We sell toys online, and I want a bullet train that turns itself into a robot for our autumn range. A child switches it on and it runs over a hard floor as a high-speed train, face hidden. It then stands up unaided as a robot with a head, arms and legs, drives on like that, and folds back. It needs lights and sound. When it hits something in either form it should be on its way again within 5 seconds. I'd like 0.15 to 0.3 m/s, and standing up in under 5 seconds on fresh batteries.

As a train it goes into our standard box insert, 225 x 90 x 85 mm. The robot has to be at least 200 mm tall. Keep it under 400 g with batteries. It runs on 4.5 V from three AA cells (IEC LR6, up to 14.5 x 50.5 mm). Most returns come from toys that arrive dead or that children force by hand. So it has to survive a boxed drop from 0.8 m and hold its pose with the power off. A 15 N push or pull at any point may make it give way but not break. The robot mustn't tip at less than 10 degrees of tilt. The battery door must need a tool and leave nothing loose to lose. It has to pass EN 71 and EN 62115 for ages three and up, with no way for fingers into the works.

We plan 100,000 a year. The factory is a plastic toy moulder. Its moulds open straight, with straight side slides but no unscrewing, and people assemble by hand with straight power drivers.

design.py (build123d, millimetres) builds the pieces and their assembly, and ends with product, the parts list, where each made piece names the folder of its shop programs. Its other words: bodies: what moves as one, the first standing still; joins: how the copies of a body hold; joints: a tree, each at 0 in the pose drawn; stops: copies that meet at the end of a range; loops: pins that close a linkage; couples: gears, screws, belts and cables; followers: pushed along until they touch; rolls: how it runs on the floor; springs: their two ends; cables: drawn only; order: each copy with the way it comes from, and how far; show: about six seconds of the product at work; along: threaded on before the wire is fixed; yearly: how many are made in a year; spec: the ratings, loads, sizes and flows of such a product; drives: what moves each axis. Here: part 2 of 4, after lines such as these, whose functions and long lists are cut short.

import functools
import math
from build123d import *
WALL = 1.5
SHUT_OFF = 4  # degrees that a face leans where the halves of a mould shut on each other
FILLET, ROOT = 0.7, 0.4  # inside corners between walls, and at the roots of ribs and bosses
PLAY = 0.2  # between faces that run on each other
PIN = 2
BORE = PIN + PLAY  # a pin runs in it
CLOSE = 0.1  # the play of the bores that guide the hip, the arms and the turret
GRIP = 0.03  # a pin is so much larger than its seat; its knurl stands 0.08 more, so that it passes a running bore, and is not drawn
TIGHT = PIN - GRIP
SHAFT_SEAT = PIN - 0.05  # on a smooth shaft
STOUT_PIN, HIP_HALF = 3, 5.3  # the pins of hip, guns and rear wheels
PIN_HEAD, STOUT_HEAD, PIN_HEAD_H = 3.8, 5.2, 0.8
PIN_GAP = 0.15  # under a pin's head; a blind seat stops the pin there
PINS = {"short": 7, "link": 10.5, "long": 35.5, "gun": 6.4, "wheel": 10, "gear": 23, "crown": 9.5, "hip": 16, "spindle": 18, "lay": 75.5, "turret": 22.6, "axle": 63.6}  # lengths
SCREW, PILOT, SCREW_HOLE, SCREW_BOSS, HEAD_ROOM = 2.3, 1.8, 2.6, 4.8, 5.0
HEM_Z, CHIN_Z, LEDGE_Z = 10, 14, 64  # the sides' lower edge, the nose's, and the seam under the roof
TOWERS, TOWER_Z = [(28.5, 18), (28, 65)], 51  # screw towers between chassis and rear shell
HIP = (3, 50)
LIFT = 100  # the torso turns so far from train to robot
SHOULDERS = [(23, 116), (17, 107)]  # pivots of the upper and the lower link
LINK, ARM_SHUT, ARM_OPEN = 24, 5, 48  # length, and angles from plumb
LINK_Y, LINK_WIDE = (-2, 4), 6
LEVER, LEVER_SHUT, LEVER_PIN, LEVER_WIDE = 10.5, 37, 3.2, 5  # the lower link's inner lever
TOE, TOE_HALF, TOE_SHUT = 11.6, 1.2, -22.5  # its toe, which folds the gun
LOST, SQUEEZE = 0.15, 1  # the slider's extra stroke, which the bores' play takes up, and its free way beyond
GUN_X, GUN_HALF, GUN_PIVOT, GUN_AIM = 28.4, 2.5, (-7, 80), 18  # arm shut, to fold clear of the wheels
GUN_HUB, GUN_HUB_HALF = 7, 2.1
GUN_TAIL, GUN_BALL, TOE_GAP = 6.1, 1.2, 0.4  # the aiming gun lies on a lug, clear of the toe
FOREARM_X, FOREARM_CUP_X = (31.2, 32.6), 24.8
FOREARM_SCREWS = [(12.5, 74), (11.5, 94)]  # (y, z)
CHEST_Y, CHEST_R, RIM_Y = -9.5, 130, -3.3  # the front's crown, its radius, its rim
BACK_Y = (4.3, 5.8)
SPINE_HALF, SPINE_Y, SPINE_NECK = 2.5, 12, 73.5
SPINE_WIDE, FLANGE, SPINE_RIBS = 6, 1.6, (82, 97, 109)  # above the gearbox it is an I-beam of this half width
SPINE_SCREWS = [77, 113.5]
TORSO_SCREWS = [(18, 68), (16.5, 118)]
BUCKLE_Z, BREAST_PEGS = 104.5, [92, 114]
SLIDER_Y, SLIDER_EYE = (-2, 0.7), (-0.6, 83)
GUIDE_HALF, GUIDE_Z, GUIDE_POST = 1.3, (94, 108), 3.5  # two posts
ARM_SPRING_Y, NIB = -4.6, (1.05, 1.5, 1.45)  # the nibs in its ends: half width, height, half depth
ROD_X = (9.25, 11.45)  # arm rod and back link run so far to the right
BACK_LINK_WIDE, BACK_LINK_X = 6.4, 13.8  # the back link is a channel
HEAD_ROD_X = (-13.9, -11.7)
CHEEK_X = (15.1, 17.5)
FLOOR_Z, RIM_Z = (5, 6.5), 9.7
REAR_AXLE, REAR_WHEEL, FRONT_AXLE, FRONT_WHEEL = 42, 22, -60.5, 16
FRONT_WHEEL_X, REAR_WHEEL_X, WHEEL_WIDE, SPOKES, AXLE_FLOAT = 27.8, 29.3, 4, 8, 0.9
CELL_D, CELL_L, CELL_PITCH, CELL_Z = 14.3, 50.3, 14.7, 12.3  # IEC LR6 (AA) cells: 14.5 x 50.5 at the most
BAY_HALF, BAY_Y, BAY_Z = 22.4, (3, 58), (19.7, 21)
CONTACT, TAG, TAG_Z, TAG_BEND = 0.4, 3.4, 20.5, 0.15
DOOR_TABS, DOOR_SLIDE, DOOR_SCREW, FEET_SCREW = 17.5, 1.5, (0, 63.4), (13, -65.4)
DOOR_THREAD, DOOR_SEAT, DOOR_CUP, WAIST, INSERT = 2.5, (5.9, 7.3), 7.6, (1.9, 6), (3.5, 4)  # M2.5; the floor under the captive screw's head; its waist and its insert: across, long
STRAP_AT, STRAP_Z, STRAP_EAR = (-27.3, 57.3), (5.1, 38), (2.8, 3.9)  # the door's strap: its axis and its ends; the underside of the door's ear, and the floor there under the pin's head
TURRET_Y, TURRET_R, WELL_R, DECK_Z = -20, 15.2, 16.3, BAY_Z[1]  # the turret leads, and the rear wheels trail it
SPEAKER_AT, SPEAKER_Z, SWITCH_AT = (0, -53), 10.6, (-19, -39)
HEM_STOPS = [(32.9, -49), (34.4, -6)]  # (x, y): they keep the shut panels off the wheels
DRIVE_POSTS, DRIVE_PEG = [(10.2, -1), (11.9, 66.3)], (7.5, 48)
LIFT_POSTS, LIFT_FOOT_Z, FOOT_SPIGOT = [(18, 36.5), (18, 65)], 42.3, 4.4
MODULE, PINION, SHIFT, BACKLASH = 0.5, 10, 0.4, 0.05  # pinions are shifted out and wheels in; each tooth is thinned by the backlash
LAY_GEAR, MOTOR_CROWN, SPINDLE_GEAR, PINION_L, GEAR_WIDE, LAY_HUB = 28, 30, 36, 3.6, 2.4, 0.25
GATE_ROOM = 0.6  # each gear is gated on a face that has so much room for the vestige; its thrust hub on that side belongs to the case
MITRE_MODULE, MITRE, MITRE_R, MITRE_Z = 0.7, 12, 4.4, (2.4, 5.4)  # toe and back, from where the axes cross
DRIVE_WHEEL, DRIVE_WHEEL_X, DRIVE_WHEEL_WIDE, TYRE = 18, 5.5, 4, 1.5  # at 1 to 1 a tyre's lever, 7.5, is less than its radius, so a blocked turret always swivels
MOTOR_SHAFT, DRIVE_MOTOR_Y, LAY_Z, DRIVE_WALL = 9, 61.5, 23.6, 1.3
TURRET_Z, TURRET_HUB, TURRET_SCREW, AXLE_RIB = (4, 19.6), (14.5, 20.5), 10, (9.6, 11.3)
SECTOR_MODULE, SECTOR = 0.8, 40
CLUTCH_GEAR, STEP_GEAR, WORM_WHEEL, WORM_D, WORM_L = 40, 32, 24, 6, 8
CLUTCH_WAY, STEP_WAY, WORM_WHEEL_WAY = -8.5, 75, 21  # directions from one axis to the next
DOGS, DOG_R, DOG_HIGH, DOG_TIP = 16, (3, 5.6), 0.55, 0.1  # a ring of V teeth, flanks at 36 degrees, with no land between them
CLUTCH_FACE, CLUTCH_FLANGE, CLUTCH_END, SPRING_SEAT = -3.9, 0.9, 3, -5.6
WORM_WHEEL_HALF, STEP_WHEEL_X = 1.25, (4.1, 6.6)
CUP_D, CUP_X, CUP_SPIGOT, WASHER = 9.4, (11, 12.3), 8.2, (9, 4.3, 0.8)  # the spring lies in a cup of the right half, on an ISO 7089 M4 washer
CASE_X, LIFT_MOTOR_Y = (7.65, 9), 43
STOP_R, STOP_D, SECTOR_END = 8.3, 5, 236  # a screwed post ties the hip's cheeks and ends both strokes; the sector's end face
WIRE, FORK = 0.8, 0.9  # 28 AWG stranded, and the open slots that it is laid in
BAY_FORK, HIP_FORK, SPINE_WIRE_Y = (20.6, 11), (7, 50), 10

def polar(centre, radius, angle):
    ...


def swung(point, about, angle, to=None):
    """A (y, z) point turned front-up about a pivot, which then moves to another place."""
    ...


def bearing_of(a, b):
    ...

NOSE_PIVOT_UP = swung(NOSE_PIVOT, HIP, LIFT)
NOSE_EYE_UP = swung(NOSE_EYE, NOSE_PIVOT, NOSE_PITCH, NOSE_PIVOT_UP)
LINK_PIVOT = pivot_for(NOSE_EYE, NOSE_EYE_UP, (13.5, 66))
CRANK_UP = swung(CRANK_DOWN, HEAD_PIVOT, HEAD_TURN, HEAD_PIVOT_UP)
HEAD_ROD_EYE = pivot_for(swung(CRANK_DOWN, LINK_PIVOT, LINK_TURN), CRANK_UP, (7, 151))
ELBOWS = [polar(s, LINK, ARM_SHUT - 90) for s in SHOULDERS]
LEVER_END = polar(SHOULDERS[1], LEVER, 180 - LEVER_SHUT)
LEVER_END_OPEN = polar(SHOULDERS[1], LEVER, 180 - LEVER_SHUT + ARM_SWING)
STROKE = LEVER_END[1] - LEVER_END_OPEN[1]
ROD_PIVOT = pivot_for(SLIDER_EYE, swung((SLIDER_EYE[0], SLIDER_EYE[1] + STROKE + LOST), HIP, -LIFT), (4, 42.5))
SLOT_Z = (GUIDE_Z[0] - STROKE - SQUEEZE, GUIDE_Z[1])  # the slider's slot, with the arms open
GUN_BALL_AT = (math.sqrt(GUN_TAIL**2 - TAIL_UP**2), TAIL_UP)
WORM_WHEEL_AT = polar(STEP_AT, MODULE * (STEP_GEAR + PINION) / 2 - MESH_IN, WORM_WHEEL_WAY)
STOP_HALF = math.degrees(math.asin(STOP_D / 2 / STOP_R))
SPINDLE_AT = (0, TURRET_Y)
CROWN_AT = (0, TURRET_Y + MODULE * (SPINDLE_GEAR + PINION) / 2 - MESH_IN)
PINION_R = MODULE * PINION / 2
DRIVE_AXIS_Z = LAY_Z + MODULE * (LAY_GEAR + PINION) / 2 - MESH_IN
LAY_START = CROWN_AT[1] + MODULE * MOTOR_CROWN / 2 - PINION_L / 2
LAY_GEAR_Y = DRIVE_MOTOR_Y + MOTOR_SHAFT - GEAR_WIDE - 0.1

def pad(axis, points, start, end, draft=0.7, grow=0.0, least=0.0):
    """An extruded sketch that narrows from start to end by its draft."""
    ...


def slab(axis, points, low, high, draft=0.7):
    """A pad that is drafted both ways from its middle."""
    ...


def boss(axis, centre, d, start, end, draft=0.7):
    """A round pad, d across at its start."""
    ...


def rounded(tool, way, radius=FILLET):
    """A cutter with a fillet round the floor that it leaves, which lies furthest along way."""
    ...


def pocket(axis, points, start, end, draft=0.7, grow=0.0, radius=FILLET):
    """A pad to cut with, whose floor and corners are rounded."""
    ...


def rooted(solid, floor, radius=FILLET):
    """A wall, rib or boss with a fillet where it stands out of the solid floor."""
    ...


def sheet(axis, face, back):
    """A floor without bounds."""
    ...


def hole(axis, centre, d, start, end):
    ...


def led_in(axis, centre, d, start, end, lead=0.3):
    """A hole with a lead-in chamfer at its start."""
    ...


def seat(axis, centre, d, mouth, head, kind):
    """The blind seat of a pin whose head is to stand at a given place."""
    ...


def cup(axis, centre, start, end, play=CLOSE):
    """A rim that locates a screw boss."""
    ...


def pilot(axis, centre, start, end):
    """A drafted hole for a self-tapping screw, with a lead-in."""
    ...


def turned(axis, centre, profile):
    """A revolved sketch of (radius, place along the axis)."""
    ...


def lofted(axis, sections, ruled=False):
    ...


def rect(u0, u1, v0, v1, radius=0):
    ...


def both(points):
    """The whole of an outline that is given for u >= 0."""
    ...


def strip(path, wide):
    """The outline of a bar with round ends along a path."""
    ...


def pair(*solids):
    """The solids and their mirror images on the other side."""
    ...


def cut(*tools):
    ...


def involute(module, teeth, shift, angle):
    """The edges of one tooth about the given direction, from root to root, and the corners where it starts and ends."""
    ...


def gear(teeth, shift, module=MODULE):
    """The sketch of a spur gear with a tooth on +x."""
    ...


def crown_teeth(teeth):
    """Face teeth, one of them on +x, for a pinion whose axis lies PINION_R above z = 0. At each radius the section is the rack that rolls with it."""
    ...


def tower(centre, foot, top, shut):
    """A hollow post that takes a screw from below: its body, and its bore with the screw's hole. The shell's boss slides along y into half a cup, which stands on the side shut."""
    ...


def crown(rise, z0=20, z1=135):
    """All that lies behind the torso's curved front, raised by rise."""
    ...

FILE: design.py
def make_breastplate():
    shield = both([(4.6, 99), (9, 107, 4), (9.3, 116, 20), (8.2, 126, 2.5)])
    belt = both([(0, 97.5), (5, 98.6), (14, 102.4, 20), (24.6, 102.6), (24.6, 108), (20, 106.6), (13, 105.6, 20), (4, 102)])
    with BuildPart() as plate:
        add(pad("y", belt, CHEST_Y + 3, CHEST_Y - 2, 0) & crown(1.3))
        cut(*pair(*(pad("y", groove, CHEST_Y + 3, CHEST_Y - 2, 0).cut(crown(0.95)) for groove in (strip([(8, 102), (13.4, 104), (19, 104.5)], 0.9), rect(20.2, 20.8, 102, 108)))))
        add(pad("y", shield, CHEST_Y + 1, CHEST_Y - 2.8, 6))
        cut(pad("y", shield, CHEST_Y - 3, CHEST_Y - 2.45, 0, -1.4))  # a rim stands round the shield
        add(pad("y", both([(1.2, 79.5, 0.8), (4.4, 90, 10), (5.2, 100)]), CHEST_Y + 1, CHEST_Y - 2.1, 12))  # tassel
        add(turned("y", (0, BUCKLE_Z), [(r, CHEST_Y - h) for r, h in ((0, -1), (6.8, -1), (6.5, 3.2), (5.3, 3.6), (4.8, 3.1), (4, 3.1), (3.6, 3.9), (2.6, 3.9), (2.3, 3.5), (1.2, 4.1), (0, 4.2))]))
        add(pad("y", both([(0, 111.8), (1.4, 113.4), (0, 115)]), CHEST_Y - 2.3, CHEST_Y - 3.1, 20))
        bolts = [[(6.4, 123.6), (3.9, 119.6), (2.9, 120), (1.7, 116), (3.5, 118.4), (4.6, 118)], [(7.4, 117.2), (6, 115), (5, 115.9), (3.3, 112), (5.2, 114), (6.4, 113.2)]]
        cut(*pair(*(pad("y", b, CHEST_Y - 3, CHEST_Y - 2.1, 0) for b in bolts)))
        cut(*(pad("y", both([(0, z), (1.9, z + 1.7), (1.9, z + 2.4), (0, z + 0.8)]), CHEST_Y - 3, CHEST_Y - 1.8, 0) for z in (84.5, 88.5, 92.5)))
        cut(crown(0.03))
        add([boss("y", (0, z), 2.5, CHEST_Y - 0.5, CHEST_Y + 1.9) for z in BREAST_PEGS])
    return plate.part


ARM_STOP = ELBOWS[1][0] - 3.6  # a shut arm that is squeezed lands on this edge, and not on its lever
BACK = both([(3, SPINE_NECK + 0.3), (3, 71), (13.6, 71), (13.6, 64.3, 1), (22, 64.3, 2), (22, 72, 2), (14, 76.5), (14, 80), (ARM_STOP, 80), (ARM_STOP, 86), (14, 86), (14, 99), (21, 103.5), (27, 113, 3), (27, 119.6, 2), (19, 122.2), (SPINE_WIDE + PLAY, 122.2, 0.5), (SPINE_WIDE + PLAY, 117.5)])


def spring_nib(foot, way):
    """It stands in the arm spring's end."""
    return pad("y", rect(-NIB[0], NIB[0], foot - 0.5 * way, foot + NIB[1] * way), ARM_SPRING_Y + NIB[2], ARM_SPRING_Y - NIB[2], 0)


def behind_nib(foot, way, end):
    """The way that the mould takes to a nib's back."""
    start = ARM_SPRING_Y + NIB[2]
    flare = (end - start) * math.tan(math.radians(SHUT_OFF))
    return lofted("y", [(rect(-NIB[0] - more, NIB[0] + more, foot, foot + (NIB[1] + more) * way), y) for y, more in ((start, 0), (end, flare))], ruled=True)


ARM_SPRING_Z = (SLOT_Z[0], GUIDE_Z[1] - GUIDE_POST)


def make_torso_back():
    with BuildPart() as back:
        add(pad("y", BACK, BACK_Y[0], BACK_Y[1], 1))
        add(pair(pad("y", rect(12.6, 13.9, 78, 98), BACK_Y[0], RIM_Y + 0.1, 0.55), pad("y", rect(8.6, 14.5, 121, 122.2), BACK_Y[0], RIM_Y + 0.1, 0.55),
                 pad("y", rect(8.8, 14.3, 121.5, 127, 0.5), RIM_Y + 1.4, RIM_Y + 0.1, 0)))  # flanks and collar
        add(pair(*(boss("y", p, 5.4, BACK_Y[1] - 0.1, BACK_Y[1] + 3.5) for p in SHOULDERS), *(cup("y", p, BACK_Y[0], BACK_Y[0] - 1, PLAY) for p in TORSO_SCREWS)))
        add(pair(pad("y", rect(SPINE_WIDE + 0.1, SPINE_WIDE + 1.3, SPINE_NECK + 2, 116), BACK_Y[1], BACK_Y[1] + 1.5)))  # the spine lies between these
        add(pad("y", rect(-GUIDE_HALF, GUIDE_HALF, GUIDE_Z[0], GUIDE_Z[0] + GUIDE_POST), BACK_Y[0], SLIDER_Y[0], 0.55))
        add([pad("y", rect(-GUIDE_HALF, GUIDE_HALF, ARM_SPRING_Z[1] - 0.08, GUIDE_Z[1] + 0.04), BACK_Y[0], ARM_SPRING_Y - 2.4, 0.55), spring_nib(ARM_SPRING_Z[1], -1)])  # the upper post bears the spring
        cut(behind_nib(ARM_SPRING_Z[1], -1, BACK_Y[1] + 1) & sheet("y", BACK_Y[0] - 0.1, BACK_Y[1] + 2))
        add([pad("y", rect(-3.5, 3.5, z, z + 1.2), BACK_Y[0], SLIDER_Y[1] + PLAY) for z in (GUIDE_Z[0] + 0.5, GUIDE_Z[1] - 1.7)])  # the slider rides on these
        cut(*pair(*(seat("y", p, PIN, BACK_Y[0], LINK_Y[0] - PIN_GAP, "link") for p in SHOULDERS), *(hole("y", p, SCREW_HOLE, 4, 7) for p in TORSO_SCREWS)))
        cut(*(hole("y", (0, z), SCREW_HOLE, 4, 7) for z in SPINE_SCREWS))
    return back.part


def make_spine():
    """Hip, lift sector and nose pivot in one lever."""
    teeth = [involute(SECTOR_MODULE, SECTOR, -SHIFT, CLUTCH_WAY + 360 * k / SECTOR) for k in range(-12, 2)]
    root = teeth[0][1].length
    corners = [teeth[-1][2], Vector(0, 0), Vector(*polar((0, 0), root, SECTOR_END)), teeth[0][1]]
    rim = [e for this in teeth for e in this[0]] + [Edge.make_line(a[2], b[1]) for a, b in zip(teeth, teeth[1:])] + [Edge.make_line(a, b) for a, b in zip(corners, corners[1:])]
    stop = SECTOR_END - 2 * STOP_HALF - LIFT
    with BuildPart() as spine:
        add(Solid.extrude(Plane.YZ.shift_origin((0, *HIP)).offset(-SPINE_HALF) * Face(Wire(rim)), (2 * SPINE_HALF, 0, 0)))
        trunk = [(BACK_Y[1], SPINE_NECK + 0.8), (BACK_Y[1], 118.5, 2), polar(NOSE_PIVOT_UP, 2.6, 220), polar(NOSE_PIVOT_UP, 2.6, 40), (SPINE_Y + 1.6, 122, 8), (SPINE_Y + 1.9, 94, 10), (SPINE_Y + 4, 84, 10), (SPINE_Y + 4, 76.5), (SPINE_Y + 2.4, SPINE_NECK + 0.8)]
        blade = [HIP, polar(HIP, 10.3, stop), (1.5, 70, 1.5), (BACK_Y[1], SPINE_NECK), (BACK_Y[1], 75), (SPINE_Y + 2, 75), (SPINE_Y + 2, 58, 6), (SPINE_Y + 1, 50)]
        add([slab("x", blade, -SPINE_HALF, SPINE_HALF, 0), slab("x", trunk, -SPINE_WIDE, SPINE_WIDE, 0.55)])
        cut(*pair(pocket("x", trunk, SPINE_WIDE + 0.1, SPINE_HALF - 0.2, 1, -FLANGE)))
        pockets = [rect(BACK_Y[1] + FLANGE + 0.2, SPINE_Y - 0.1, z0 + 0.7, z1 - 0.7, 0.6) for z0, z1 in zip(SPINE_RIBS, SPINE_RIBS[1:])]
        pockets += [[polar(HIP, 5, a), polar(HIP, 12.8, a + 3), polar(HIP, 13, a + 26), polar(HIP, 12.8, a + 49), polar(HIP, 5, a + 40)] for a in (-111, -53)]
        cut(*pair(*(pocket("x", p, SPINE_HALF + 0.9, 0.9, 1, radius=ROOT) for p in pockets)))
        add(pair(*(pad("x", rect(BACK_Y[1] + 1, SPINE_Y + (3 if z == SPINE_RIBS[0] else 1), z - 0.65, z + 0.65), SPINE_HALF - 0.5, SPINE_WIDE - 0.2) for z in SPINE_RIBS)))
        cut(pad("x", rect(SPINE_WIRE_Y - FORK / 2, SPINE_WIRE_Y + FORK / 2, SPINE_NECK, SPINE_RIBS[-1] + 1), SPINE_HALF + 0.9, SPINE_WIDE + 1, 0))  # the lamps' wires lie in these forks
        add(pair(boss("x", HIP, 7, 0, HIP_HALF), boss("x", NOSE_PIVOT_UP, 5.8, 0, CHEEK_X[0] - 0.05)))
        cut(hole("x", HIP, STOUT_PIN + CLOSE, -9, 9), *pair(boss("x", NOSE_PIVOT_UP, PIN + 0.1, 0, 16, -0.55)))
        cut(*(pilot("y", (0, z), BACK_Y[1], SPINE_Y + 1) for z in SPINE_SCREWS))
    return spine.part


def slider_seat():
    return seat("x", SLIDER_EYE, PIN, -9, -ROD_X[1] - PIN_GAP, "short")


def make_slider():
    """Drawn with the arms open, where its spring holds it against the upper post."""
    top = LEVER_END_OPEN[1]
    with BuildPart() as slider:
        add(pad("y", both([(9, SLIDER_EYE[1] - 2.6, 1), (9, SLIDER_EYE[1] + 3, 1), (5.6, SLIDER_EYE[1] + 6, 1), (5.6, top - 3.5, 1), (12.2, top - 3.5, 2), (12.2, top + 3.2, 2), (4, top + 3.2), (3, top + 4.2)]), SLIDER_Y[1], SLIDER_Y[0], 0))
        add(pad("y", rect(-9, -4.2, SLIDER_EYE[1] - 2.4, SLIDER_EYE[1] + 2.4, 0.6), SLIDER_Y[1] - 0.5, SLIDER_Y[1] + 1.2, 0))
        add(pad("y", rect(-9, -4.2, SLIDER_EYE[1] - 2.4, SLIDER_EYE[1] + 2.4, 0.6), SLIDER_Y[0] + 0.5, SLIDER_Y[0] - 1, 0))
        cut(pad("y", rect(-GUIDE_HALF - 0.02, GUIDE_HALF + 0.02, *SLOT_Z), -4, 4, 0))
        add([pad("y", rect(-2.1, 2.1, SLOT_Z[0] - 2, SLOT_Z[0] + 0.02), SLIDER_Y[0], ARM_SPRING_Y - 2.4, 0.55), spring_nib(SLOT_Z[0], 1)])
        cut(*pair(pad("y", strip([(LEVER_END_OPEN[0] - 0.4, top), (LEVER_END[0] + 1.2, top)], LEVER_PIN + CLOSE), -4, 4, 0)))
        cut(slider_seat())
    return slider.part


def make_arm_rod():
    """It pushes the arms shut by the end of a slot, so open arms give way to a hand."""
    way = bearing_of(ROD_PIVOT, SLIDER_EYE)
    slot = [polar(SLIDER_EYE, CLOSE / 2, way), polar(SLIDER_EYE, STROKE + SQUEEZE, way)]
    with BuildPart() as bar:
        add(pad("x", strip([ROD_PIVOT, slot[1]], 5), -ROD_X[0], -ROD_X[1], 0))
        cut(hole("x", ROD_PIVOT, PIN + CLOSE, -20, 0), pad("x", strip(slot, PIN + CLOSE), -20, 0, 0))
    return bar.part


def make_head_rod():
    eyes = [HEAD_ROD_EYE, CRANK_UP]
    with BuildPart() as bar:
        add(pad("x", strip(eyes, 3.6), *HEAD_ROD_X, 0))
        add([hole("x", p, 4, *HEAD_ROD_X) for p in eyes])
        cut(*(hole("x", p, PIN + CLOSE, -20, 20) for p in eyes))
    return bar.part


def make_back_link():
    near, far = -ROD_X[0], -ROD_X[1]
    knees = [(10.3, 96), (9.8, 123), polar(HEAD_ROD_EYE, 1, 45)]
    web = [polar(LINK_PIVOT, 7, bearing_of(LINK_PIVOT, knees[0])), *knees[:2], polar(knees[2], 9.5, bearing_of(knees[2], knees[1]))]
    with BuildPart() as link:
        add(pad("x", strip([LINK_PIVOT, *knees, NOSE_EYE_UP], BACK_LINK_WIDE), near, far, 0))
        add(pad("x", strip(web, BACK_LINK_WIDE - 0.3), far, -BACK_LINK_X))
        cut(pad("x", strip(web, BACK_LINK_WIDE - 3.2), -BACK_LINK_X - 0.1, far))
        add([pad("x", strip([polar(web[-1], 5, bearing_of(web[-1], knees[1])), HEAD_ROD_EYE, NOSE_EYE_UP], 2), near, near + 2), boss("x", HEAD_ROD_EYE, 5, near, -SPINE_WIDE - 0.3), boss("x", NOSE_EYE_UP, 5.4, far, -CHEEK_X[0] - 0.05)])
        cut(hole("x", LINK_PIVOT, BORE, -20, 0), seat("x", NOSE_EYE_UP, PIN, -CHEEK_X[0] - 0.05, -CHEEK_X[1], "short"), seat("x", HEAD_ROD_EYE, PIN, far, HEAD_ROD_X[0] - PIN_GAP, "short"))
    return link.part


def link_bar():
    """An arm link along -z from its shoulder, fluted on both faces."""
    with BuildPart() as bar:
        add(slab("y", strip([(0, 0), (0, -LINK)], LINK_WIDE), *LINK_Y))
        flute = strip([(0, -4.2), (0, 4.2 - LINK)], 3.2)
        cut(pad("y", flute, LINK_Y[0] - 0.1, LINK_Y[0] + 2, 2), pad("y", flute, LINK_Y[1] + 0.1, LINK_Y[1] - 2, 2))
    return bar.part


def make_upper_link():
    with BuildPart() as link:
        add(link_bar())
        cut(*(hole("y", (0, z), PIN + CLOSE, -5, 5) for z in (0, -LINK)))
    return link.part


def make_left_lower_link():
    lever = polar((0, 0), LEVER, 180 - LEVER_SHUT - ARM_SHUT)
    toe = polar((0, -LINK), TOE - TOE_HALF, TOE_SHUT - ARM_SHUT)
    with BuildPart() as link:
        add(link_bar())
        add(pad("y", strip([(0, 0), lever], LEVER_WIDE), SLIDER_Y[1] + 0.3, LINK_Y[1] - 0.2, 0))
        add(boss("y", lever, LEVER_PIN, SLIDER_Y[1] + 0.5, SLIDER_Y[0], 0))
        add(pad("y", strip([(0, -LINK), toe], 2 * TOE_HALF), sum(LINK_Y) / 2, LINK_Y[0] - 0.9, 0.55, 0.02).cut(hole("y", (0, -LINK), PIN_HEAD + 0.8, -5, LINK_Y[0] + 0.1)))
        cut(*(hole("y", (0, z), PIN + CLOSE, -5, 5) for z in (0, -LINK)))
    return link.part


def make_right_lower_link():
    return mirror(make_left_lower_link(), Plane.YZ)


GUN_BELLY = 5.4  # the flat under the gun's pivot that lands on the lug
GUN_LUG = rect(-9.2, -3.6, -GUN_BELLY - 3, -GUN_BELLY)


def forearm_relief():
    """The panel curves in over this corner."""
    return pad("x", [(19, 81), (19, 106), (7, 106)], FOREARM_X[1] + 0.1, FOREARM_X[1] - 0.55, 1)


def elbow_seats():
    return [seat("y", p, PIN, LINK_Y[1] + 0.15, LINK_Y[0] - PIN_GAP, "link") for p in ELBOWS]


def make_left_forearm():
    (x0, x1), (upper, lower) = FOREARM_X, ELBOWS
    web = [(x0 + 0.5, lower[1] - 3.6), (lower[0] - 3, lower[1] - 3, 2.8), (lower[0] - 3, lower[1] + 2.6, 2.8), (upper[0] - 2, upper[1] + 3, 2.8), (x0 + 0.5, upper[1] + 3.4)]
    with BuildPart() as arm:
        add(pad("x", [(-16, 64, 2), (10, 59.5, 2), (17.4, 72, 3), (17.4, 88), (15.4, 98, 3), (8, 102, 2), (-9, 105, 2), (-18.8, 75, 4)], x0, x1, 0))
        add(pad("y", web, 0, 10, 0) & pad("x", rect(LINK_Y[1] + 0.15, LINK_Y[1] + 5.3, 70, 100), x1, 10, 0.55))
        add(pad("x", [swung(p, (0, 0), GUN_AIM, GUN_PIVOT) for p in GUN_LUG], x0 + 0.5, GUN_X - GUN_HALF + 0.6))  # the gun's stop
        add(boss("x", GUN_PIVOT, GUN_HUB + 1.2, x0 + 0.5, GUN_X + GUN_HUB_HALF + 0.1))  # the gun's hub bears on this face
        add([boss("x", p, SCREW_BOSS + 3, x0 + 0.5, FOREARM_CUP_X, 1) for p in FOREARM_SCREWS])
        cut(*(boss("x", p, SCREW_BOSS + 0.5, x1 + 0.1, FOREARM_CUP_X + 1.4, 1) for p in FOREARM_SCREWS))
        cut(forearm_relief())
        cut(*(hole("x", p, SCREW_HOLE, 20, 30) for p in FOREARM_SCREWS), hole("x", GUN_PIVOT, STOUT_PIN + CLOSE, 30, 34), *elbow_seats())
    return arm.part


def make_right_forearm():
    return mirror(make_left_forearm(), Plane.YZ)


def make_gun():
    """About its pivot, aiming as the robot holds it."""
    def aimed(points):
        return [(*swung(p[:2], (0, 0), GUN_AIM), *p[2:]) for p in points]

    def tube(z, profile):
        return turned("y", (0, z), [(0, profile[0][1]), *profile, (0, profile[-1][1])]).rotate(Axis.X, -GUN_AIM)

    ball = GUN_BALL_AT
    with BuildPart() as gun:
        add(slab("x", aimed([(-1, 0.6), (-10, 0.6), (-12, 2.2), (-22, 2.2), (-26, -0.4), (-26, -8), (-12, -9), (-9.4, -GUN_BELLY), (-1, -GUN_BELLY)]), -GUN_HALF + 0.6, GUN_HALF - 0.6, 3))  # receiver
        add(slab("x", aimed([(-16, -6), (-22.5, -6), (-22, -14.5), (-15.5, -14.5)]), -1.5, 1.5, 3))  # magazine
        add(slab("x", aimed([(-24, -4.6), (-30, -4.6), (-29, -10), (-24, -10)]), -1.2, 1.2, 3))  # grip
        add([slab("x", aimed(rect(-11.6, -10.2, -6.4, 2, 0.5)), -2.3, 2.3, 3), slab("x", aimed(rect(-38.6, -36.6, 0.6, 2.2, 0.4)), -0.5, 0.5, 0)])  # collar and sight
        add(slab("x", aimed([(-25, -4), (-39, -4), (-39, -0.6), (-25, -0.6)]), -0.6, 0.6, 0))  # rib between the barrels
        add(tube(-4.2, [(1.6, -24), (1.6, -30.5), (2, -30.8), (2, -34), (1.5, -34.4), (1.5, -36.5), (2.1, -36.9), (2.1, -40.5), (1.3, -40.9), (1.3, -42)]))
        add(tube(-0.2, [(1.1, -23), (1.1, -35), (1.4, -35.3), (1.4, -39.5), (0.9, -40)]))
        add(pair(*(pad("x", aimed(rect(*field, 0.5)), 1.5, GUN_HALF - 0.05, 10) for field in ((-21, -13, -1, 1.2), (-25, -14, -4.6, -2.4), (-23, -17, -7.6, -5.8), (-11, -4.8, -3.6, -1))), boss("x", (0, 0), GUN_HUB, 0, GUN_HUB_HALF, 1)))
        add(slab("x", [(0, -2.6), (ball[0] + 2.2, -2.4, 2), (ball[0] + 1.4, ball[1] - 0.7), (ball[0] - 0.7, ball[1] - 0.7), (ball[0] - 0.9, 0.3, 0.6), (0, 0.3)], -1.2, 1.2, 0))  # tail
        add(Solid.make_sphere(GUN_BALL, Plane((0, *ball), z_dir=(1, 0, 0))))
        cut(*pair(led_in("x", (0, 0), STOUT_PIN - GRIP, GUN_HUB_HALF, 0, 0.2)))  # its pin is pressed in flush
    return gun.part


# ---- Chassis and what stands on it
DECK = both([(25.4, -69.5, 6), (27.4, -64), (27.4, -51, 1), (33, -51, 2), (33, -2), (33.8, 0), (33.8, REAR_AXLE - 12, 1), (REAR_WHEEL_X - 0.5, REAR_AXLE - 12, 1), (REAR_WHEEL_X - 0.5, REAR_AXLE + 12, 1), (33.8, REAR_AXLE + 12, 1), (33.8, 72.5, 6)])
BAY = rect(-BAY_HALF, BAY_HALF, *BAY_Y, 0.5)
TAGS = [(-CELL_PITCH, BAY_Y[1], -1), (CELL_PITCH / 2, BAY_Y[1], -1), (CELL_PITCH, BAY_Y[0], 1), (-CELL_PITCH / 2, BAY_Y[0], 1)]  # x, end wall, way into the bay
SWITCH_BODY, SWITCH_LEVER, SWITCH_TRAVEL, SWITCH_PITCH = (12.7, 6.9, 8), (4, 3, 4), 4, 4.7  # slide switch SPDT 12.7 x 6.9
SOUND_HOLES = [SPEAKER_AT, *(polar(SPEAKER_AT, r, 360 * k / n) for r, n in ((5, 7), (10, 15)) for k in range(n))]


INSERT_Z = DOOR_SEAT[0] + WAIST[1]
DOOR_POCKET = strip([DOOR_SCREW, (0, DOOR_SCREW[1] + DOOR_SLIDE)], DOOR_CUP + 0.4)
HOOK_Y = BAY_Y[0] - 4.6
STRAP_FOOT = rect(STRAP_AT[0] - 3, STRAP_AT[0] + 2, STRAP_AT[1] - 1.85, STRAP_AT[1] + 1.85)  # oblong, so that strap and pin can't turn


def axle_holes(end):
    """The front axle floats in slots, so that drive wheels and rear wheels always carry the toy; the rear wheels' pins are pressed in."""
    slot = strip([(FRONT_AXLE, FRONT_WHEEL / 2), (FRONT_AXLE, FRONT_WHEEL / 2 + AXLE_FLOAT)], BORE)
    at, mouth = (REAR_AXLE, REAR_WHEEL / 2), REAR_WHEEL_X - PIN_GAP
    return [pad("x", slot, 24.5, end, 0), seat("x", at, STOUT_PIN, mouth, REAR_WHEEL_X + WHEEL_WIDE + PIN_GAP, "wheel").fuse(hole("x", at, STOUT_PIN - GRIP + 0.6, mouth, end))]


def make_chassis():
    """All but its rim is."""
    low, high = FLOOR_Z
    long, wide, _ = SWITCH_BODY
    cradle = rect(SWITCH_AT[0] - wide / 2, SWITCH_AT[0] + wide / 2, SWITCH_AT[1] - long / 2, SWITCH_AT[1] + long / 2)
    towers = [tower((s * x, y), low, TOWER_Z, -1) for x, y in TOWERS for s in (1, -1)]
    post_feet = (BAY_Z[0], low)  # the front posts of the lift stand on the bay's roof
    floor, bay_roof = sheet("z", high, low), sheet("z", BAY_Z[1], high)
    with BuildPart() as chassis:
        add(pad("z", DECK, RIM_Z, low, 1))
        cut(pocket("z", DECK, RIM_Z + 0.1, high, 1, -1.3))
        bay = pad("z", BAY, high - 0.5, BAY_Z[1], 0.6, 1.4).fuse(pad("z", DOOR_POCKET, high - 0.5, INSERT_Z + 1.2, 1, 1.3))
        for wall in (bay, boss("z", SPINDLE_AT, 2 * WELL_R + 3.1, high - 0.5, DECK_Z, 0.6), boss("z", SPEAKER_AT, 30.8, high - 0.5, SPEAKER_Z + 1.5, 1)):
            add(rooted(wall, floor))
        add([rooted(wall, floor, ROOT) for wall in (pad("z", cradle, high - 0.5, high + 3, 0, WALL), *(body for body, _ in towers))])
        add(boss("z", DOOR_SCREW, INSERT[0] + 2.2, INSERT_Z, INSERT_Z + INSERT[1] + 0.6))
        add(pair(pad("z", rect(BAY_HALF + 0.5, REAR_WHEEL_X - PIN_GAP + 0.05, REAR_AXLE - 3, REAR_AXLE + 3), low, REAR_WHEEL / 2 + 3, 0.55),
                 pad("z", rect(25.4, 27.3, FRONT_AXLE - 3, FRONT_AXLE + 3), high - 0.5, FRONT_WHEEL / 2 + AXLE_FLOAT + 2.8), boss("z", FEET_SCREW, 7.4, high - 0.5, high + 2.4, 1)))
        add(pair(*(rooted(boss("z", p, 5.3, high - 0.5, DECK_Z, 0.6), floor, ROOT) for p in DRIVE_POSTS), boss("z", DRIVE_PEG, 2.4, DECK_Z - 0.5, DECK_Z + 1.6, 2)))
        add(pair(*(rooted(boss("z", p, 6.6, LIFT_FOOT_Z, foot + 1, -0.6), base, ROOT) for p, foot, base in zip(LIFT_POSTS, post_feet, (bay_roof, floor)))))
        (x0, y0), (x1, y1) = DRIVE_POSTS
        add(pair(pad("z", rect(x0 - 1.5, x0 + 1.5, y0, BAY_Y[0] - 0.5), high - 0.5, TAG_Z - 0.5), pad("z", rect(x1, TOWERS[1][0] - 3, y1 - 2, y1 + 0.4), high - 0.5, DECK_Z - 0.5)))  # webs tie the posts in
        add(pair(pad("z", rect(BAY_HALF + 0.8, TOWERS[0][0] - 2.9, TOWERS[0][1] - 2.4, TOWERS[0][1] + 2.4), high - 0.5, DECK_Z - 0.2)))
        add(pair(*(pad("y", [(31.9, RIM_Z - 2), (32.7, RIM_Z - 2), (x, RIM_Z), (x - 0.05, HEM_Z + 1.5), (x - 0.8, HEM_Z + 2.8), (31.9, HEM_Z + 2.8)], y - 1, y + 1, 0) for x, y in HEM_STOPS),
                 *(pad("z", rect(30.4, 32.2, y - 1, y + 1), high - 0.5, HEM_Z + 2.8) for _, y in HEM_STOPS)))
        x, y = BAY_FORK
        add([pad("z", rect(x + s * 1.35, x + s * 2.55, y - 1.5, y + 1.5), DECK_Z - 0.5, DECK_Z + 2.4) for s in (1, -1)])  # three wires lie between these, under the legs
        cut(pocket("z", BAY, low - 0.1, BAY_Z[0], 0.55), boss("z", SPINDLE_AT, 2 * WELL_R + 0.4, low - 0.1, DECK_Z + 0.1, 0.6), *(bore for _, bore in towers))
        cut(pad("z", rect(-3, 3, LAY_START - 2, LAY_START + 1), DECK_Z - 1, DECK_Z + 1, 0))  # the lay shaft's pinion dips in here
        cut(rounded(turned("z", SPEAKER_AT, [(0, high), (12.7, high), (12.8, SPEAKER_Z), (14.1, SPEAKER_Z), (14.15, SPEAKER_Z + 2), (0, SPEAKER_Z + 2)]), (0, 0, -1)), *(hole("z", p, 3, 4, 7) for p in SOUND_HOLES))
        cut(pad("z", rect(-15.5, 15.5, FRONT_AXLE - 1.4, FRONT_AXLE + 1.4), high, SPEAKER_Z + 2, -1))  # the front axle passes under the speaker
        cut(pad("z", cradle, high, high + 4, 0, 0.05), pad("z", rect(SWITCH_AT[0] - 2, SWITCH_AT[0] + 2, SWITCH_AT[1] - 4.5, SWITCH_AT[1] + 4.5), 4, 7, 0))
        for (x, y, way), cells in zip(TAGS, (1, 2, 1, 2)):  # a square seat for each contact's shoulders, a slot for its tag, and the notch that this is bent into
            half = contact_half(cells) + PLAY
            cut(pad("z", BAY, low - 0.1, BAY_Z[0], 0.55) & pad("z", rect(x - half, x + half, y - 1.5, y + 1.5), BAY_Z[0] - 1.5, BAY_Z[1], 0))
            cut(*(pad("z", rect(x - TAG / 2 - 0.1, x + TAG / 2 + 0.1, y + out * way, y + (0.3 + CONTACT) * way), foot, BAY_Z[1] + 1, 0) for out, foot in ((0.1, BAY_Z[0] - 0.1), (-2, TAG_Z))))
        cut(*pair(pad("z", rect(DOOR_TABS - 2.7, DOOR_TABS + 2.7, HOOK_Y - 1.4, HOOK_Y + 2.9), 4, high + 1, 0), *(pilot("z", p, DECK_Z, DECK_Z - 13.5) for p in DRIVE_POSTS),
                  turned("z", FEET_SCREW, [(0, 4), (HEAD_ROOM / 2, 4), (HEAD_ROOM / 2, high + 1), (SCREW_HOLE / 2, high + 1), (SCREW_HOLE / 2, 12), (0, 12)])))
        for p, foot in zip(LIFT_POSTS, post_feet):
            cut(*pair(hole("z", p, FOOT_SPIGOT + 0.05, LIFT_FOOT_Z, LIFT_FOOT_Z - 0.9), pilot("z", p, LIFT_FOOT_Z - 0.9, LIFT_FOOT_Z - 9), boss("z", p, 4, LIFT_FOOT_Z - 10.2, foot - 0.1, -0.6)))
        cut(pad("z", DOOR_POCKET, low - 0.1, INSERT_Z, 0.6), hole("z", DOOR_SCREW, INSERT[0] - GRIP, INSERT_Z, INSERT_Z + INSERT[1] + 1), pad("z", STRAP_FOOT, 4, 8, 0, CLOSE / 2))
        cut(*pair(*axle_holes(30)))
    return chassis.part

def make_battery_door():
    """It slides forward into two hooks. A cup sinks the head of its screw, and is tapped, so that the screw hangs in it by its waist when undone."""
    low, high = FLOOR_Z
    under, y = low - 1.3, HOOK_Y
    with BuildPart() as lid:
        add(pad("z", both([(7, BAY_Y[0] - 1.7), (11, y + 1.2), (BAY_HALF + 1.5, y + 1.2, 1), (BAY_HALF + 1.5, BAY_Y[1] + 2.5, 2), (6.5, BAY_Y[1] + 2.5, 1), (6.5, DOOR_SCREW[1] + 6.5, 4)]), low, under, 2))
        add(pair(pad("x", [(y, under), (y - 1.2, under), (y - 1.2, high + 0.1), (y - 2.8, high + 0.1), (y - 2.8, high + 1.2), (y, high + 1.2), (y, low), (y + 1.6, low), (y + 1.6, under)], DOOR_TABS - 2.4, DOOR_TABS + 2.4, 0)))
        add(boss("z", DOOR_SCREW, DOOR_CUP, low - 0.5, DOOR_SEAT[1], 1))
        (x, y), (ear, floor) = STRAP_AT, STRAP_EAR
        add(pad("z", rect(x - 3.6, 4 - BAY_HALF, y - DOOR_SLIDE - 3, y + 3, 2), low, ear, 2))  # the strap is pinned to this ear
        way = [(x, y), (x, y - DOOR_SLIDE)]  # the door slides past the strap's pin
        cut(pad("z", strip(way, PIN_HEAD + 0.4), ear - 1, floor, 0), pad("z", strip(way, BORE), 0, 8, 0))
        cut(boss("z", DOOR_SCREW, 5.4, under, DOOR_SEAT[0], 1), hole("z", DOOR_SCREW, DOOR_THREAD, 0, 8))
    return lid.part


def make_door_screw():
    """M2.5 x 10, waisted under its head, so that it stays in the door."""
    waist, long = WAIST
    with BuildPart() as screw:
        add(turned("z", (0, 0), [(0, -long - INSERT[1]), (0.95, -long - INSERT[1]), (DOOR_THREAD / 2, 0.3 - long - INSERT[1]), (DOOR_THREAD / 2, -long), (waist / 2, -long), (waist / 2, 0), (2.5, 0), (2.5, 0.94), (1.45, 2.1), (0, 2.1)]))
        with Locations((0, 0, 2.1)), PolarLocations(0, 2, angular_range=180):
            Box(2.5, 0.6, 2, mode=Mode.SUBTRACT)
    return screw.part


def make_door_insert():
    with BuildPart() as insert:
        Cylinder(INSERT[0] / 2, INSERT[1], align=(Align.CENTER, Align.CENTER, Align.MAX))
        Hole(DOOR_THREAD / 2)
    return insert.part


def make_door_strap():
    """It stands beside the battery bay. The open door draws it out through the floor, which its head can't pass."""
    (x, y), (low, high) = STRAP_AT, STRAP_Z
    with BuildPart() as strap:
        add(pad("z", STRAP_FOOT, low, low + 7.5, 2))  # its taper leads it back into the floor
        add(pad("x", rect(y - 1.8, y + 1.8, low + 7, high - 1), x - 0.4, x + 0.4, 0))
        add(slab("x", rect(y - 3.4, y + 3.4, high - 1.6, high), x - 3.4, x + 3.4))
        cut(seat("z", STRAP_AT, PIN, low, STRAP_EAR[1] - PIN_GAP, "short"))
    return strap.part


SOLE = both([(25.2, -70, 12), (25.2, 0)])
SOLE_Z, HEEL_Y = (BAY_Z[1] + 0.1, BAY_Z[1] + 1.3), -3.15


def behind_heel():
    """The sole's open end leans, as the mould shuts on it."""
    return pad("z", rect(-40, 40, HEEL_Y, 20), SOLE_Z[1], FLOOR_Z[0], SHUT_OFF)


def boot(inset):
    """One foot, from toe to ankle: rows of (y, inner x, outer x, top)."""
    rows = [(-66 + inset, 12, 18.5, 23.2), (-59, 10.5, 22.5, 25.3), (-40, 10.5, 23.5, 26), (-20, 12, 23.3, 28.6), (-12, 12.6, 23, 28.6), (-4.4 - inset, 12.6, 23, 25.6)]
    foot, corner = SOLE_Z[1] - 0.5 - 2 * inset, (inset / 2,) if inset else ()
    return lofted("y", [([(a + inset - 0.3 * (inset > 0), foot), (b - inset + 0.3 * (inset > 0), foot), (b - inset - 1.2, top - inset, *corner), (a + inset + 1.2, top - inset, *corner)], y) for y, a, b, top in rows], ruled=True)


def drive_notch():
    """The drive's gearbox stands between the feet, under their bar."""
    (x, y), half = DRIVE_POSTS[0], GEAR_ROOM_R + DRIVE_WALL - 0.1
    return [pad("z", strip([SPINDLE_AT, (0, 0)], 2 * half), CROWN_ROOF + DRIVE_WALL + 0.2, RIM_Z, -SHUT_OFF), pad("z", rect(-x - 3, x + 3, y - 3, 0), SOLE_Z[1] + 0.1, RIM_Z, -SHUT_OFF)]


def make_feet():
    with BuildPart() as feet:
        add(pad("z", SOLE, RIM_Z + 0.2, SOLE_Z[1], 0.7))
        cut(behind_heel())
        add(pair(rooted(boot(0), sheet("z", SOLE_Z[1], SOLE_Z[0]), ROOT)))
        add(pad("z", rect(-12.7, 12.7, -12.4, -8), SOLE_Z[1] - 0.5, 33.2, 1))  # the bar between the shins
        add(Solid.make_loft([Wire.make_ellipse(a, b, Plane((0, -50, z))) for a, b, z in ((6, 4, SOLE_Z[1] - 0.3), (5.4, 3.4, SOLE_Z[1] + 0.5))]))
        cut(pad("x", [(-72, 17.5), (-61.5, SOLE_Z[1] + 0.1), (-61.5, 30), (-72, 30)], -10.4, 10.4, 0))
        room = pocket("z", both([(24, -68.8, 10.8), (24, 0)]), RIM_Z, SOLE_Z[0], 0.7).cut(pad("x", [(-72, 16.1), (-61, SOLE_Z[0] + 0.1), (-61, 30), (-72, 30)], -11.6, 11.6, 0))
        cut(room, *pair(boot(1.2)), pad("z", rect(-11.1, 11.1, -11.2, -9.2), SOLE_Z[0] - 0.5, 32, 1))
        add(pad("z", rect(-24.3, SWITCH_AT[0] - 1.4, SWITCH_AT[1] - 0.7, SWITCH_AT[1] + 0.7), SOLE_Z[0] + 0.6, FLOOR_Z[1] + SWITCH_BODY[2] + 0.1))  # it holds the switch down against a finger
        add(pad("z", rect(-23, SWITCH_AT[0] - 1.4, SWITCH_AT[1] - 0.7, SWITCH_AT[1] + 0.7), SOLE_Z[0] + 0.6, 27, 0) & boot(0.6).mirror(Plane.YZ))
        cut(*drive_notch())
        add(pair(boss("z", FEET_SCREW, SCREW_BOSS - 0.2, FLOOR_Z[1] + 2.4, SOLE_Z[1] - 0.2, -0.6)))
        cut(*pair(pilot("z", FEET_SCREW, FLOOR_Z[1] + 2.4, SOLE_Z[0] - 0.5)))
    return feet.part


def wheel(d, wide, crowned, bore=TIGHT):
    """A dished wheel with a hub."""
    hub = bore / 2 + 1.25
    with BuildPart() as disc:
        with BuildSketch(Plane.XZ) as section:
            Polygon((bore / 2, 0), (hub, 0), (hub + 0.1, wide - 2.2), (d / 2 - 1.8, wide - 2.2), (d / 2 - 1.7, 0), (d / 2, 0), (d / 2, wide), (d / 2 - 2.4, wide), (d / 2 - 2.8, wide - 0.7), (hub + 0.6, wide - 0.7), (hub + 0.2, wide), (bore / 2, wide), align=None)
            chamfer(section.vertices().group_by(Axis.X)[-1], crowned)
            chamfer(section.vertices().group_by(Axis.X)[0], 0.3)
        revolve(axis=Axis.Z)
    return disc.part


def make_rear_wheel():
    """Each runs free on its own pin."""
    with BuildPart() as disc:
        add(wheel(REAR_WHEEL, WHEEL_WIDE, 1, STOUT_PIN + PLAY))
        spoke = pad("z", rect(2.6, REAR_WHEEL / 2 - 2, -0.8, 0.8), WHEEL_WIDE - 0.9, WHEEL_WIDE - 0.1, 10)
        add([spoke.rotate(Axis.Z, 360 * k / SPOKES) for k in range(SPOKES)])
    return disc.part


def make_front_wheel():
    return wheel(FRONT_WHEEL, WHEEL_WIDE, 1)


# ---- Bump-and-go drive
def make_drive_wheel():
    return wheel(DRIVE_WHEEL - 2 * TYRE, DRIVE_WHEEL_WIDE, 0.3)


def make_tyre():
    with BuildPart() as tyre:
        with BuildSketch(Plane.XZ) as section:
            with Locations((DRIVE_WHEEL / 2, DRIVE_WHEEL_WIDE / 2)):
                Rectangle(TYRE + 0.2, DRIVE_WHEEL_WIDE - 0.6, align=(Align.MAX, Align.CENTER))  # it is stretched onto its wheel
            fillet(section.vertices().group_by(Axis.X)[-1], 1.2)
        revolve(axis=Axis.Z)
    return tyre.part


def make_pinion():
    with BuildPart() as pinion:
        extrude(gear(PINION, SHIFT), PINION_L)
        cut(led_in("z", (0, 0), SHAFT_SEAT, 0, 4, 0.2))
    return pinion.part


def make_lay_gear():
    with BuildPart() as wheel_:
        extrude(gear(LAY_GEAR, -SHIFT), GEAR_WIDE)
        add([boss("z", (0, 0), 4.6, 1, GEAR_WIDE + LAY_HUB), boss("z", (0, 0), 4.6, 1, -LAY_HUB)])
        cut(led_in("z", (0, 0), TIGHT, -LAY_HUB, 4))
    return wheel_.part


DRIVE_FLOOR = DECK_Z + DRIVE_WALL
SPINDLE_GEAR_Z, SPINDLE_HUB_Z = DRIVE_FLOOR + GATE_ROOM, 27
CROWN_Z, CROWN_BACK = LAY_Z + PINION_R, 1.9
CROWN_ROOF = CROWN_Z + CROWN_BACK + GATE_ROOM


def make_spindle_gear():
    with BuildPart() as wheel_:
        extrude(gear(SPINDLE_GEAR, -SHIFT), GEAR_WIDE)
        add(boss("z", (0, 0), 5, 2, SPINDLE_HUB_Z - SPINDLE_GEAR_Z))
        cut(led_in("z", (0, 0), TIGHT, 0, 8))
    return wheel_.part


def make_motor_crown():
    """Its pitch plane is z = 0, and its pinion stands inside the crown. It hangs over the lay shaft, whose mesh presses it onto the cover."""
    with BuildPart() as step:
        add(hole("z", (0, 0), MODULE * MOTOR_CROWN + 2.2, -0.8, -CROWN_BACK))
        add(crown_teeth(MOTOR_CROWN))
        extrude(Pos(0, 0, -1.5) * gear(PINION, SHIFT), CROWN_Z - DRIVE_FLOOR - 0.15 + 1.5)
        cut(hole("z", (0, 0), BORE, -6, 6))
    return step.part


def mitre():
    """A straight bevel gear at 45 degrees, about the point where the axes cross. A tooth is that of the spur gear on its back cone, and tapers to that point."""
    toe, back = MITRE_Z
    cone = MITRE_MODULE * MITRE / math.sqrt(2)
    edges, first, last = involute(MITRE_MODULE, MITRE * math.sqrt(2), -0.04, 0)
    foot = [last, last * 0.95, first * 0.95, first]
    heel = Plane((0, 0, MITRE_MODULE * MITRE), x_dir=(1, 0, -1), z_dir=(1, 0, 1)) * Wire([*edges, *(Edge.make_line(a, b) for a, b in zip(foot, foot[1:]))])
    tooth = Solid.make_loft([heel.scale(share, about=(0, 0, 0)) for share in (0.4, 1.4)], True)
    root = math.tan(math.radians(45) - math.atan(1.29 * MITRE_MODULE / cone))
    with BuildPart() as bevel:
        add(turned("z", (0, 0), [(0, toe), (root * toe, toe), (root * back, back), (0, back)]))
        add([tooth.rotate(Axis.Z, 360 * k / MITRE) for k in range(MITRE)])
        add(boss("z", (0, 0), 2 * MITRE_R, back, toe), mode=Mode.INTERSECT)
        cut(led_in("z", (0, 0), TIGHT, back, 0))
    return bevel.part


def make_spindle_mitre():
    return mitre()


def make_axle_mitre():
    return mitre()


def make_turret():
    """About its own axis. It rides on the spindle, whose friction helps it round, and carries the toy on the small end of its hub."""
    low, top = TURRET_Z
    axle, half = DRIVE_WHEEL / 2, (PIN + CLOSE) / 2
    with BuildPart() as cage:
        add(boss("z", (0, 0), 2 * TURRET_R, low, top))
        ribs = pair(pad("z", rect(AXLE_RIB[0] - 0.08, AXLE_RIB[1] + 0.1, -3.4, 3.4), top, axle - 2.5, 0.55), pad("z", rect(AXLE_RIB[1] - 0.5, TURRET_R, -0.7, 0.7), top, axle + 2, 0.55))
        cut(boss("z", (0, 0), 2 * TURRET_R - 2.6, low - 0.1, top - 1.2).cut(*ribs, *(boss("z", (0, y), SCREW_BOSS, low + 2.2, top, -0.6) for y in (TURRET_SCREW, -TURRET_SCREW))))
        add([boss("z", (0, 0), 5.4, top - 1, TURRET_HUB[0]), boss("z", (0, 0), 4.6, top - 0.5, TURRET_HUB[1])])
        cut(led_in("z", (0, 0), PIN + CLOSE, TURRET_HUB[1], 14, 0.2), pad("x", [(-half, 5), (half, 5), (half, axle + half, half), (-half, axle + half, half)], -AXLE_RIB[1] - 0.5, AXLE_RIB[1] + 0.5, 0))
        cut(*(pilot("z", (0, y), low + 2.2, top - 2) for y in (TURRET_SCREW, -TURRET_SCREW)))
    return cage.part


def make_turret_cap():
    """It shuts the gears in; only the tyres pass it."""
    low, axle = TURRET_Z[0], DRIVE_WHEEL / 2
    screws = [(0, TURRET_SCREW), (0, -TURRET_SCREW)]
    with BuildPart() as cap:
        add(boss("z", (0, 0), 2 * TURRET_R, low, low - 1.4, 5))
        add([boss("z", p, HEAD_ROOM + 2.4, low - 0.5, low + 2.2, 1) for p in screws])
        add(pair(pad("z", rect(AXLE_RIB[0] + 0.2, AXLE_RIB[1], -0.95, 0.95), low - 0.5, axle - (PIN + CLOSE) / 2, 0.55)))  # these close the axle's slots
        cut(*(turned("z", p, [(0, 0), (HEAD_ROOM / 2, 0), (HEAD_ROOM / 2, low + 0.9), (SCREW_HOLE / 2, low + 0.9), (SCREW_HOLE / 2, 9), (0, 9)]) for p in screws))
        cut(*pair(pad("z", rect(DRIVE_WHEEL_X - GATE_ROOM, AXLE_RIB[0] + 0.2, -8.2, 8.2, 0.8), 0, low + 0.1, 0)))
    return cap.part


MOTOR_D, MOTOR_FLATS, MOTOR_L, MOTOR_BOSS, MOTOR_TAG = 20.1, 15.1, 25, 6.1, 6.6  # size 130
DRIVE_END = DRIVE_MOTOR_Y - MOTOR_L
GEAR_ROOM_R, CROWN_ROOM_R, TUNNEL_HALF, LAY_ROOM_HALF = 9.8, 9, 3.4, 7.8
GEAR_ROOM = strip([SPINDLE_AT, (0, CROWN_AT[1] - 0.8)], 2 * GEAR_ROOM_R)
PINION_ROOM = rect(-TUNNEL_HALF, TUNNEL_HALF, LAY_START - GATE_ROOM, LAY_START + PINION_L + 0.15)
TUNNEL = rect(-TUNNEL_HALF, TUNNEL_HALF, LAY_START + PINION_L + 2.2, DRIVE_END + 2)
MOTOR_ROOM = rect(-MOTOR_D / 2 - 0.2, MOTOR_D / 2 + 0.2, DRIVE_END - 0.25, DRIVE_MOTOR_Y + 0.2)
LAY_ROOM_Y = (LAY_GEAR_Y - LAY_HUB - 0.15, LAY_GEAR_Y + GEAR_WIDE + LAY_HUB + GATE_ROOM)
LAY_ROOM = rect(-LAY_ROOM_HALF, LAY_ROOM_HALF, DRIVE_MOTOR_Y + 1.5, LAY_ROOM_Y[1])
SUMP, SUMP_Z = rect(-LAY_ROOM_HALF, LAY_ROOM_HALF, *LAY_ROOM_Y), LAY_Z - LAY_ROOM_HALF
HOOD = rect(-3.8, 3.8, DRIVE_MOTOR_Y + 1.5, LAY_ROOM_Y[1])


def drive_plan(start, end):
    """The walls and ears that both halves of the drive gearbox have at their seam."""
    tunnel = rect(-TUNNEL_HALF, TUNNEL_HALF, LAY_START, DRIVE_END)
    return [*(pad("z", room, start, end, 0.6, DRIVE_WALL) for room in (GEAR_ROOM, tunnel, MOTOR_ROOM, LAY_ROOM)), *pair(*(pad("z", strip([(x - 4, y), (x, y)], 5.2), start, end, 0.6) for x, y in DRIVE_POSTS))]


def lay_bore():
    """Half of it lies in the case, and half in the cover."""
    return hole("y", (0, LAY_Z), PIN + CLOSE, LAY_START, LAY_START + PINS["lay"] + 1)


def case_rooms(grow=0.0):
    top = LAY_Z + 0.1
    rear = rect(-LAY_ROOM_HALF, LAY_ROOM_HALF, DRIVE_MOTOR_Y - 2, LAY_ROOM_Y[0] - DRIVE_WALL)
    shape = pad if grow else pocket
    return [*(shape("z", room, top, DRIVE_FLOOR - grow, 0.6, grow) for room in (GEAR_ROOM, TUNNEL, MOTOR_ROOM, rear)), shape("z", SUMP, top, SUMP_Z - grow, 0.6, grow), pad("z", PINION_ROOM, top, DECK_Z - 0.1, 0.6)]


def make_drive_case():
    """A tray from the motor, which lies over the cells, to the turret; its seam runs along the lay shaft."""
    with BuildPart() as case:
        add(drive_plan(LAY_Z, DECK_Z))
        add([pad("z", SUMP, DECK_Z + 0.5, SUMP_Z - DRIVE_WALL, 0.6, DRIVE_WALL - 0.05), boss("z", SPINDLE_AT, 4.6, DECK_Z + 0.5, TURRET_HUB[1] + 0.05), boss("z", CROWN_AT, 4.4, DECK_Z + 0.5, CROWN_ROOF + DRIVE_WALL - PINS["crown"])])
        cut(*case_rooms(), lay_bore())
        add(pair(rooted(pad("z", rect(3.6, 4.9, DRIVE_END + 5.5, DRIVE_MOTOR_Y - 1.5), DRIVE_FLOOR - 0.5, DRIVE_AXIS_Z - MOTOR_FLATS / 2), sheet("z", DRIVE_FLOOR, DECK_Z), ROOT)))  # the motor lies on these
        add(boss("z", SPINDLE_AT, 5, DRIVE_FLOOR - 0.5, SPINDLE_GEAR_Z - 0.1))  # the spindle gear runs on it
        cut(led_in("z", SPINDLE_AT, PIN + CLOSE, SPINDLE_GEAR_Z - 0.1, 15, 0.2), led_in("z", CROWN_AT, TIGHT, DRIVE_FLOOR, 15, 0.2))
        cut(*pair(*(hole("z", p, SCREW_HOLE, 20, 25) for p in DRIVE_POSTS), hole("z", DRIVE_PEG, 2.45, 20, 23)))
    return case.part


def cover_rooms(grow=0.0):
    """Rooms for the gears, the lay shaft and the motor, each grown by a share of the wall."""
    low = LAY_Z - 0.1
    rooms = [(GEAR_ROOM, SPINDLE_GEAR_Z + GEAR_WIDE + 0.3), (PINION_ROOM, LAY_Z + 3.5), (TUNNEL, LAY_Z + 1.4), (MOTOR_ROOM, DRIVE_AXIS_Z + MOTOR_FLATS / 2 + 0.05), (LAY_ROOM, LAY_Z + LAY_ROOM_HALF), (HOOD, DRIVE_AXIS_Z + 3.6)]
    crown_room = boss("z", CROWN_AT, 2 * (CROWN_ROOM_R + grow), low, CROWN_ROOF + grow, 0.6)
    return [*((pad if grow or room is PINION_ROOM else pocket)("z", room, low, top + grow, 0.6, grow) for room, top in rooms), crown_room if grow else rounded(crown_room, (0, 0, 1)),
            boss("z", SPINDLE_AT, 5.6 + 2 * grow, low, SPINDLE_HUB_Z + 0.1 + grow, 0.6)]


def tag_wall():
    """The wall at the motor's end cap leans outside, where the mould shuts over its slots."""
    return pad("z", rect(-9.6, 9.6, DRIVE_END - 2.4, DRIVE_END + 3), LAY_Z, DRIVE_AXIS_Z + 6.5, SHUT_OFF)


def motor_notches():
    """Slots for the drive motor's two bearings and its tags."""
    def slot(x, half, y0, y1):
        return pad("y", [(x - half - 0.15, LAY_Z - 1), (x + half + 0.15, LAY_Z - 1), (x + half, DRIVE_AXIS_Z + half, half - 0.05), (x - half, DRIVE_AXIS_Z + half, half - 0.05)], y0, y1, 0)

    bearing = MOTOR_BOSS / 2 + 0.05
    at_cap = [slot(x, half, DRIVE_END - 3, DRIVE_END + 1) & tag_wall() for x, half in ((0, bearing), (MOTOR_TAG + 0.3, 1.5), (-MOTOR_TAG - 0.3, 1.5))]
    return [slot(0, bearing, DRIVE_MOTOR_Y - 1, DRIVE_MOTOR_Y + 2), *at_cap]


def make_drive_cover():
    with BuildPart() as cover:
        for body in (*drive_plan(LAY_Z, LAY_Z + 1.4), *cover_rooms(DRIVE_WALL - 0.05), tag_wall(), boss("z", SPINDLE_AT, 4.8, SPINDLE_HUB_Z + 0.5, DRIVE_WHEEL / 2 + MITRE_Z[0] + PINS["spindle"])):
            add(body)
        for room in (pad("z", rect(-20, 20, -40, 80), LAY_Z, LAY_Z - 1, 0), *cover_rooms(), *motor_notches(), lay_bore()):
            cut(room)
        thrust = CROWN_Z + CROWN_BACK + 0.05
        add(boss("z", CROWN_AT, 4.4, CROWN_ROOF + 0.5, thrust))  # the crown runs on it
        cut(led_in("z", SPINDLE_AT, PIN + CLOSE, SPINDLE_HUB_Z + 0.1, 36, 0.2), led_in("z", CROWN_AT, PIN + 0.05, thrust, 36, 0.2), *pair(*(hole("z", p, SCREW_HOLE, 20, 26) for p in DRIVE_POSTS)))
    return cover.part


# ---- Lift gearbox. Its gears lie about z, and z = 0 is the robot's middle
def worm_bore():
    """It is blind, and stops on the shaft's end."""
    return led_in("z", (0, 0), SHAFT_SEAT, -WORM_L / 2, WORM_WHEEL_AT[0] - LIFT_MOTOR_Y + MOTOR_SHAFT, 0.2)


def make_worm():
    lead, root, tip = math.pi * MODULE, WORM_D / 2 - 1.25 * MODULE, WORM_D / 2 + MODULE
    flank = math.tan(math.radians(20))
    half = lead / 4 + 0.03  # the groove is a little wide, as the wheel's teeth are straight
    with BuildPart() as worm:
        Cylinder(tip - 0.05, WORM_L)
        chamfer(worm.edges().filter_by(GeomType.CIRCLE), 1)
        groove = Face(Wire.make_polygon([(r, 0, s * (half + (r - WORM_D / 2) * flank)) for r, s in ((root, -1), (tip, -1), (tip, 1), (root, 1))]))
        turn = Solid.sweep(groove, Wire([Edge.make_helix(lead, lead, WORM_D / 2)]), is_frenet=True)
        for k in range(-4, 4):
            cut(turn.moved(Pos(0, 0, k * lead)))
        cut(worm_bore())
    return worm.part


GEAR_END = CASE_X[0] - PLAY


def make_worm_wheel():
    with BuildPart() as wheel_:
        extrude(gear(WORM_WHEEL, 0), WORM_WHEEL_HALF, both=True)
        extrude(Pos(0, 0, 1) * gear(PINION, SHIFT), GEAR_END - 1)
        cut(hole("z", (0, 0), BORE, -9, 9))
    return wheel_.part


def make_step_gear():
    with BuildPart() as step:
        extrude(Pos(0, 0, STEP_WHEEL_X[0]) * gear(STEP_GEAR, -SHIFT), STEP_WHEEL_X[1] - STEP_WHEEL_X[0])
        extrude(Pos(0, 0, -GEAR_END) * gear(PINION, SHIFT), 4.6)
        add(boss("z", (0, 0), 6.55, 4.5, -3, 0.55))
        cut(hole("z", (0, 0), BORE, -9, 9))
    return step.part


def dogs():
    """The pinion's face teeth; the gear's hollows are their mates."""
    sections = []
    for radius in DOG_R:
        foot = radius * math.tan(math.pi / DOGS) - DOG_TIP / 2
        sections.append((both([(foot, CLUTCH_FACE + 0.2), (foot, CLUTCH_FACE), (DOG_TIP / 2, CLUTCH_FACE - DOG_HIGH)]), radius))
    tooth = lofted("x", sections, ruled=True)
    return [tooth.rotate(Axis.Z, 360 * k / DOGS) for k in range(DOGS)]


def make_clutch_gear():
    """This half rides out of the dogs, as its teeth carry the lesser force: at 0.22 N m on the lift when greased, at 0.35 when dry."""
    back = CLUTCH_FACE - 2.5
    with BuildPart() as wheel_:
        extrude(Pos(0, 0, CLUTCH_FACE) * gear(CLUTCH_GEAR, -SHIFT), back - CLUTCH_FACE)
        cut(boss("z", (0, 0), CLUTCH_SPRING[0] + 0.6, back, SPRING_SEAT, 5))
        add(boss("z", (0, 0), 5.2, SPRING_SEAT + 0.1, DOG_HIGH + 0.25 - CUP_SPIGOT, 3))  # it centres the spring
        floor = CLUTCH_FACE - DOG_HIGH - 0.05
        cut(hole("z", (0, 0), BORE, -9, 9), *dogs(), hole("z", (0, 0), 2 * DOG_R[0] + 0.3, floor, 0))
        cut(turned("z", (0, 0), [(DOG_R[1] - 0.1, floor), (DOG_R[1] + 0.6, floor), (DOG_R[1] + 0.7, 0), (DOG_R[1] - 0.1, 0)]))
    return wheel_.part
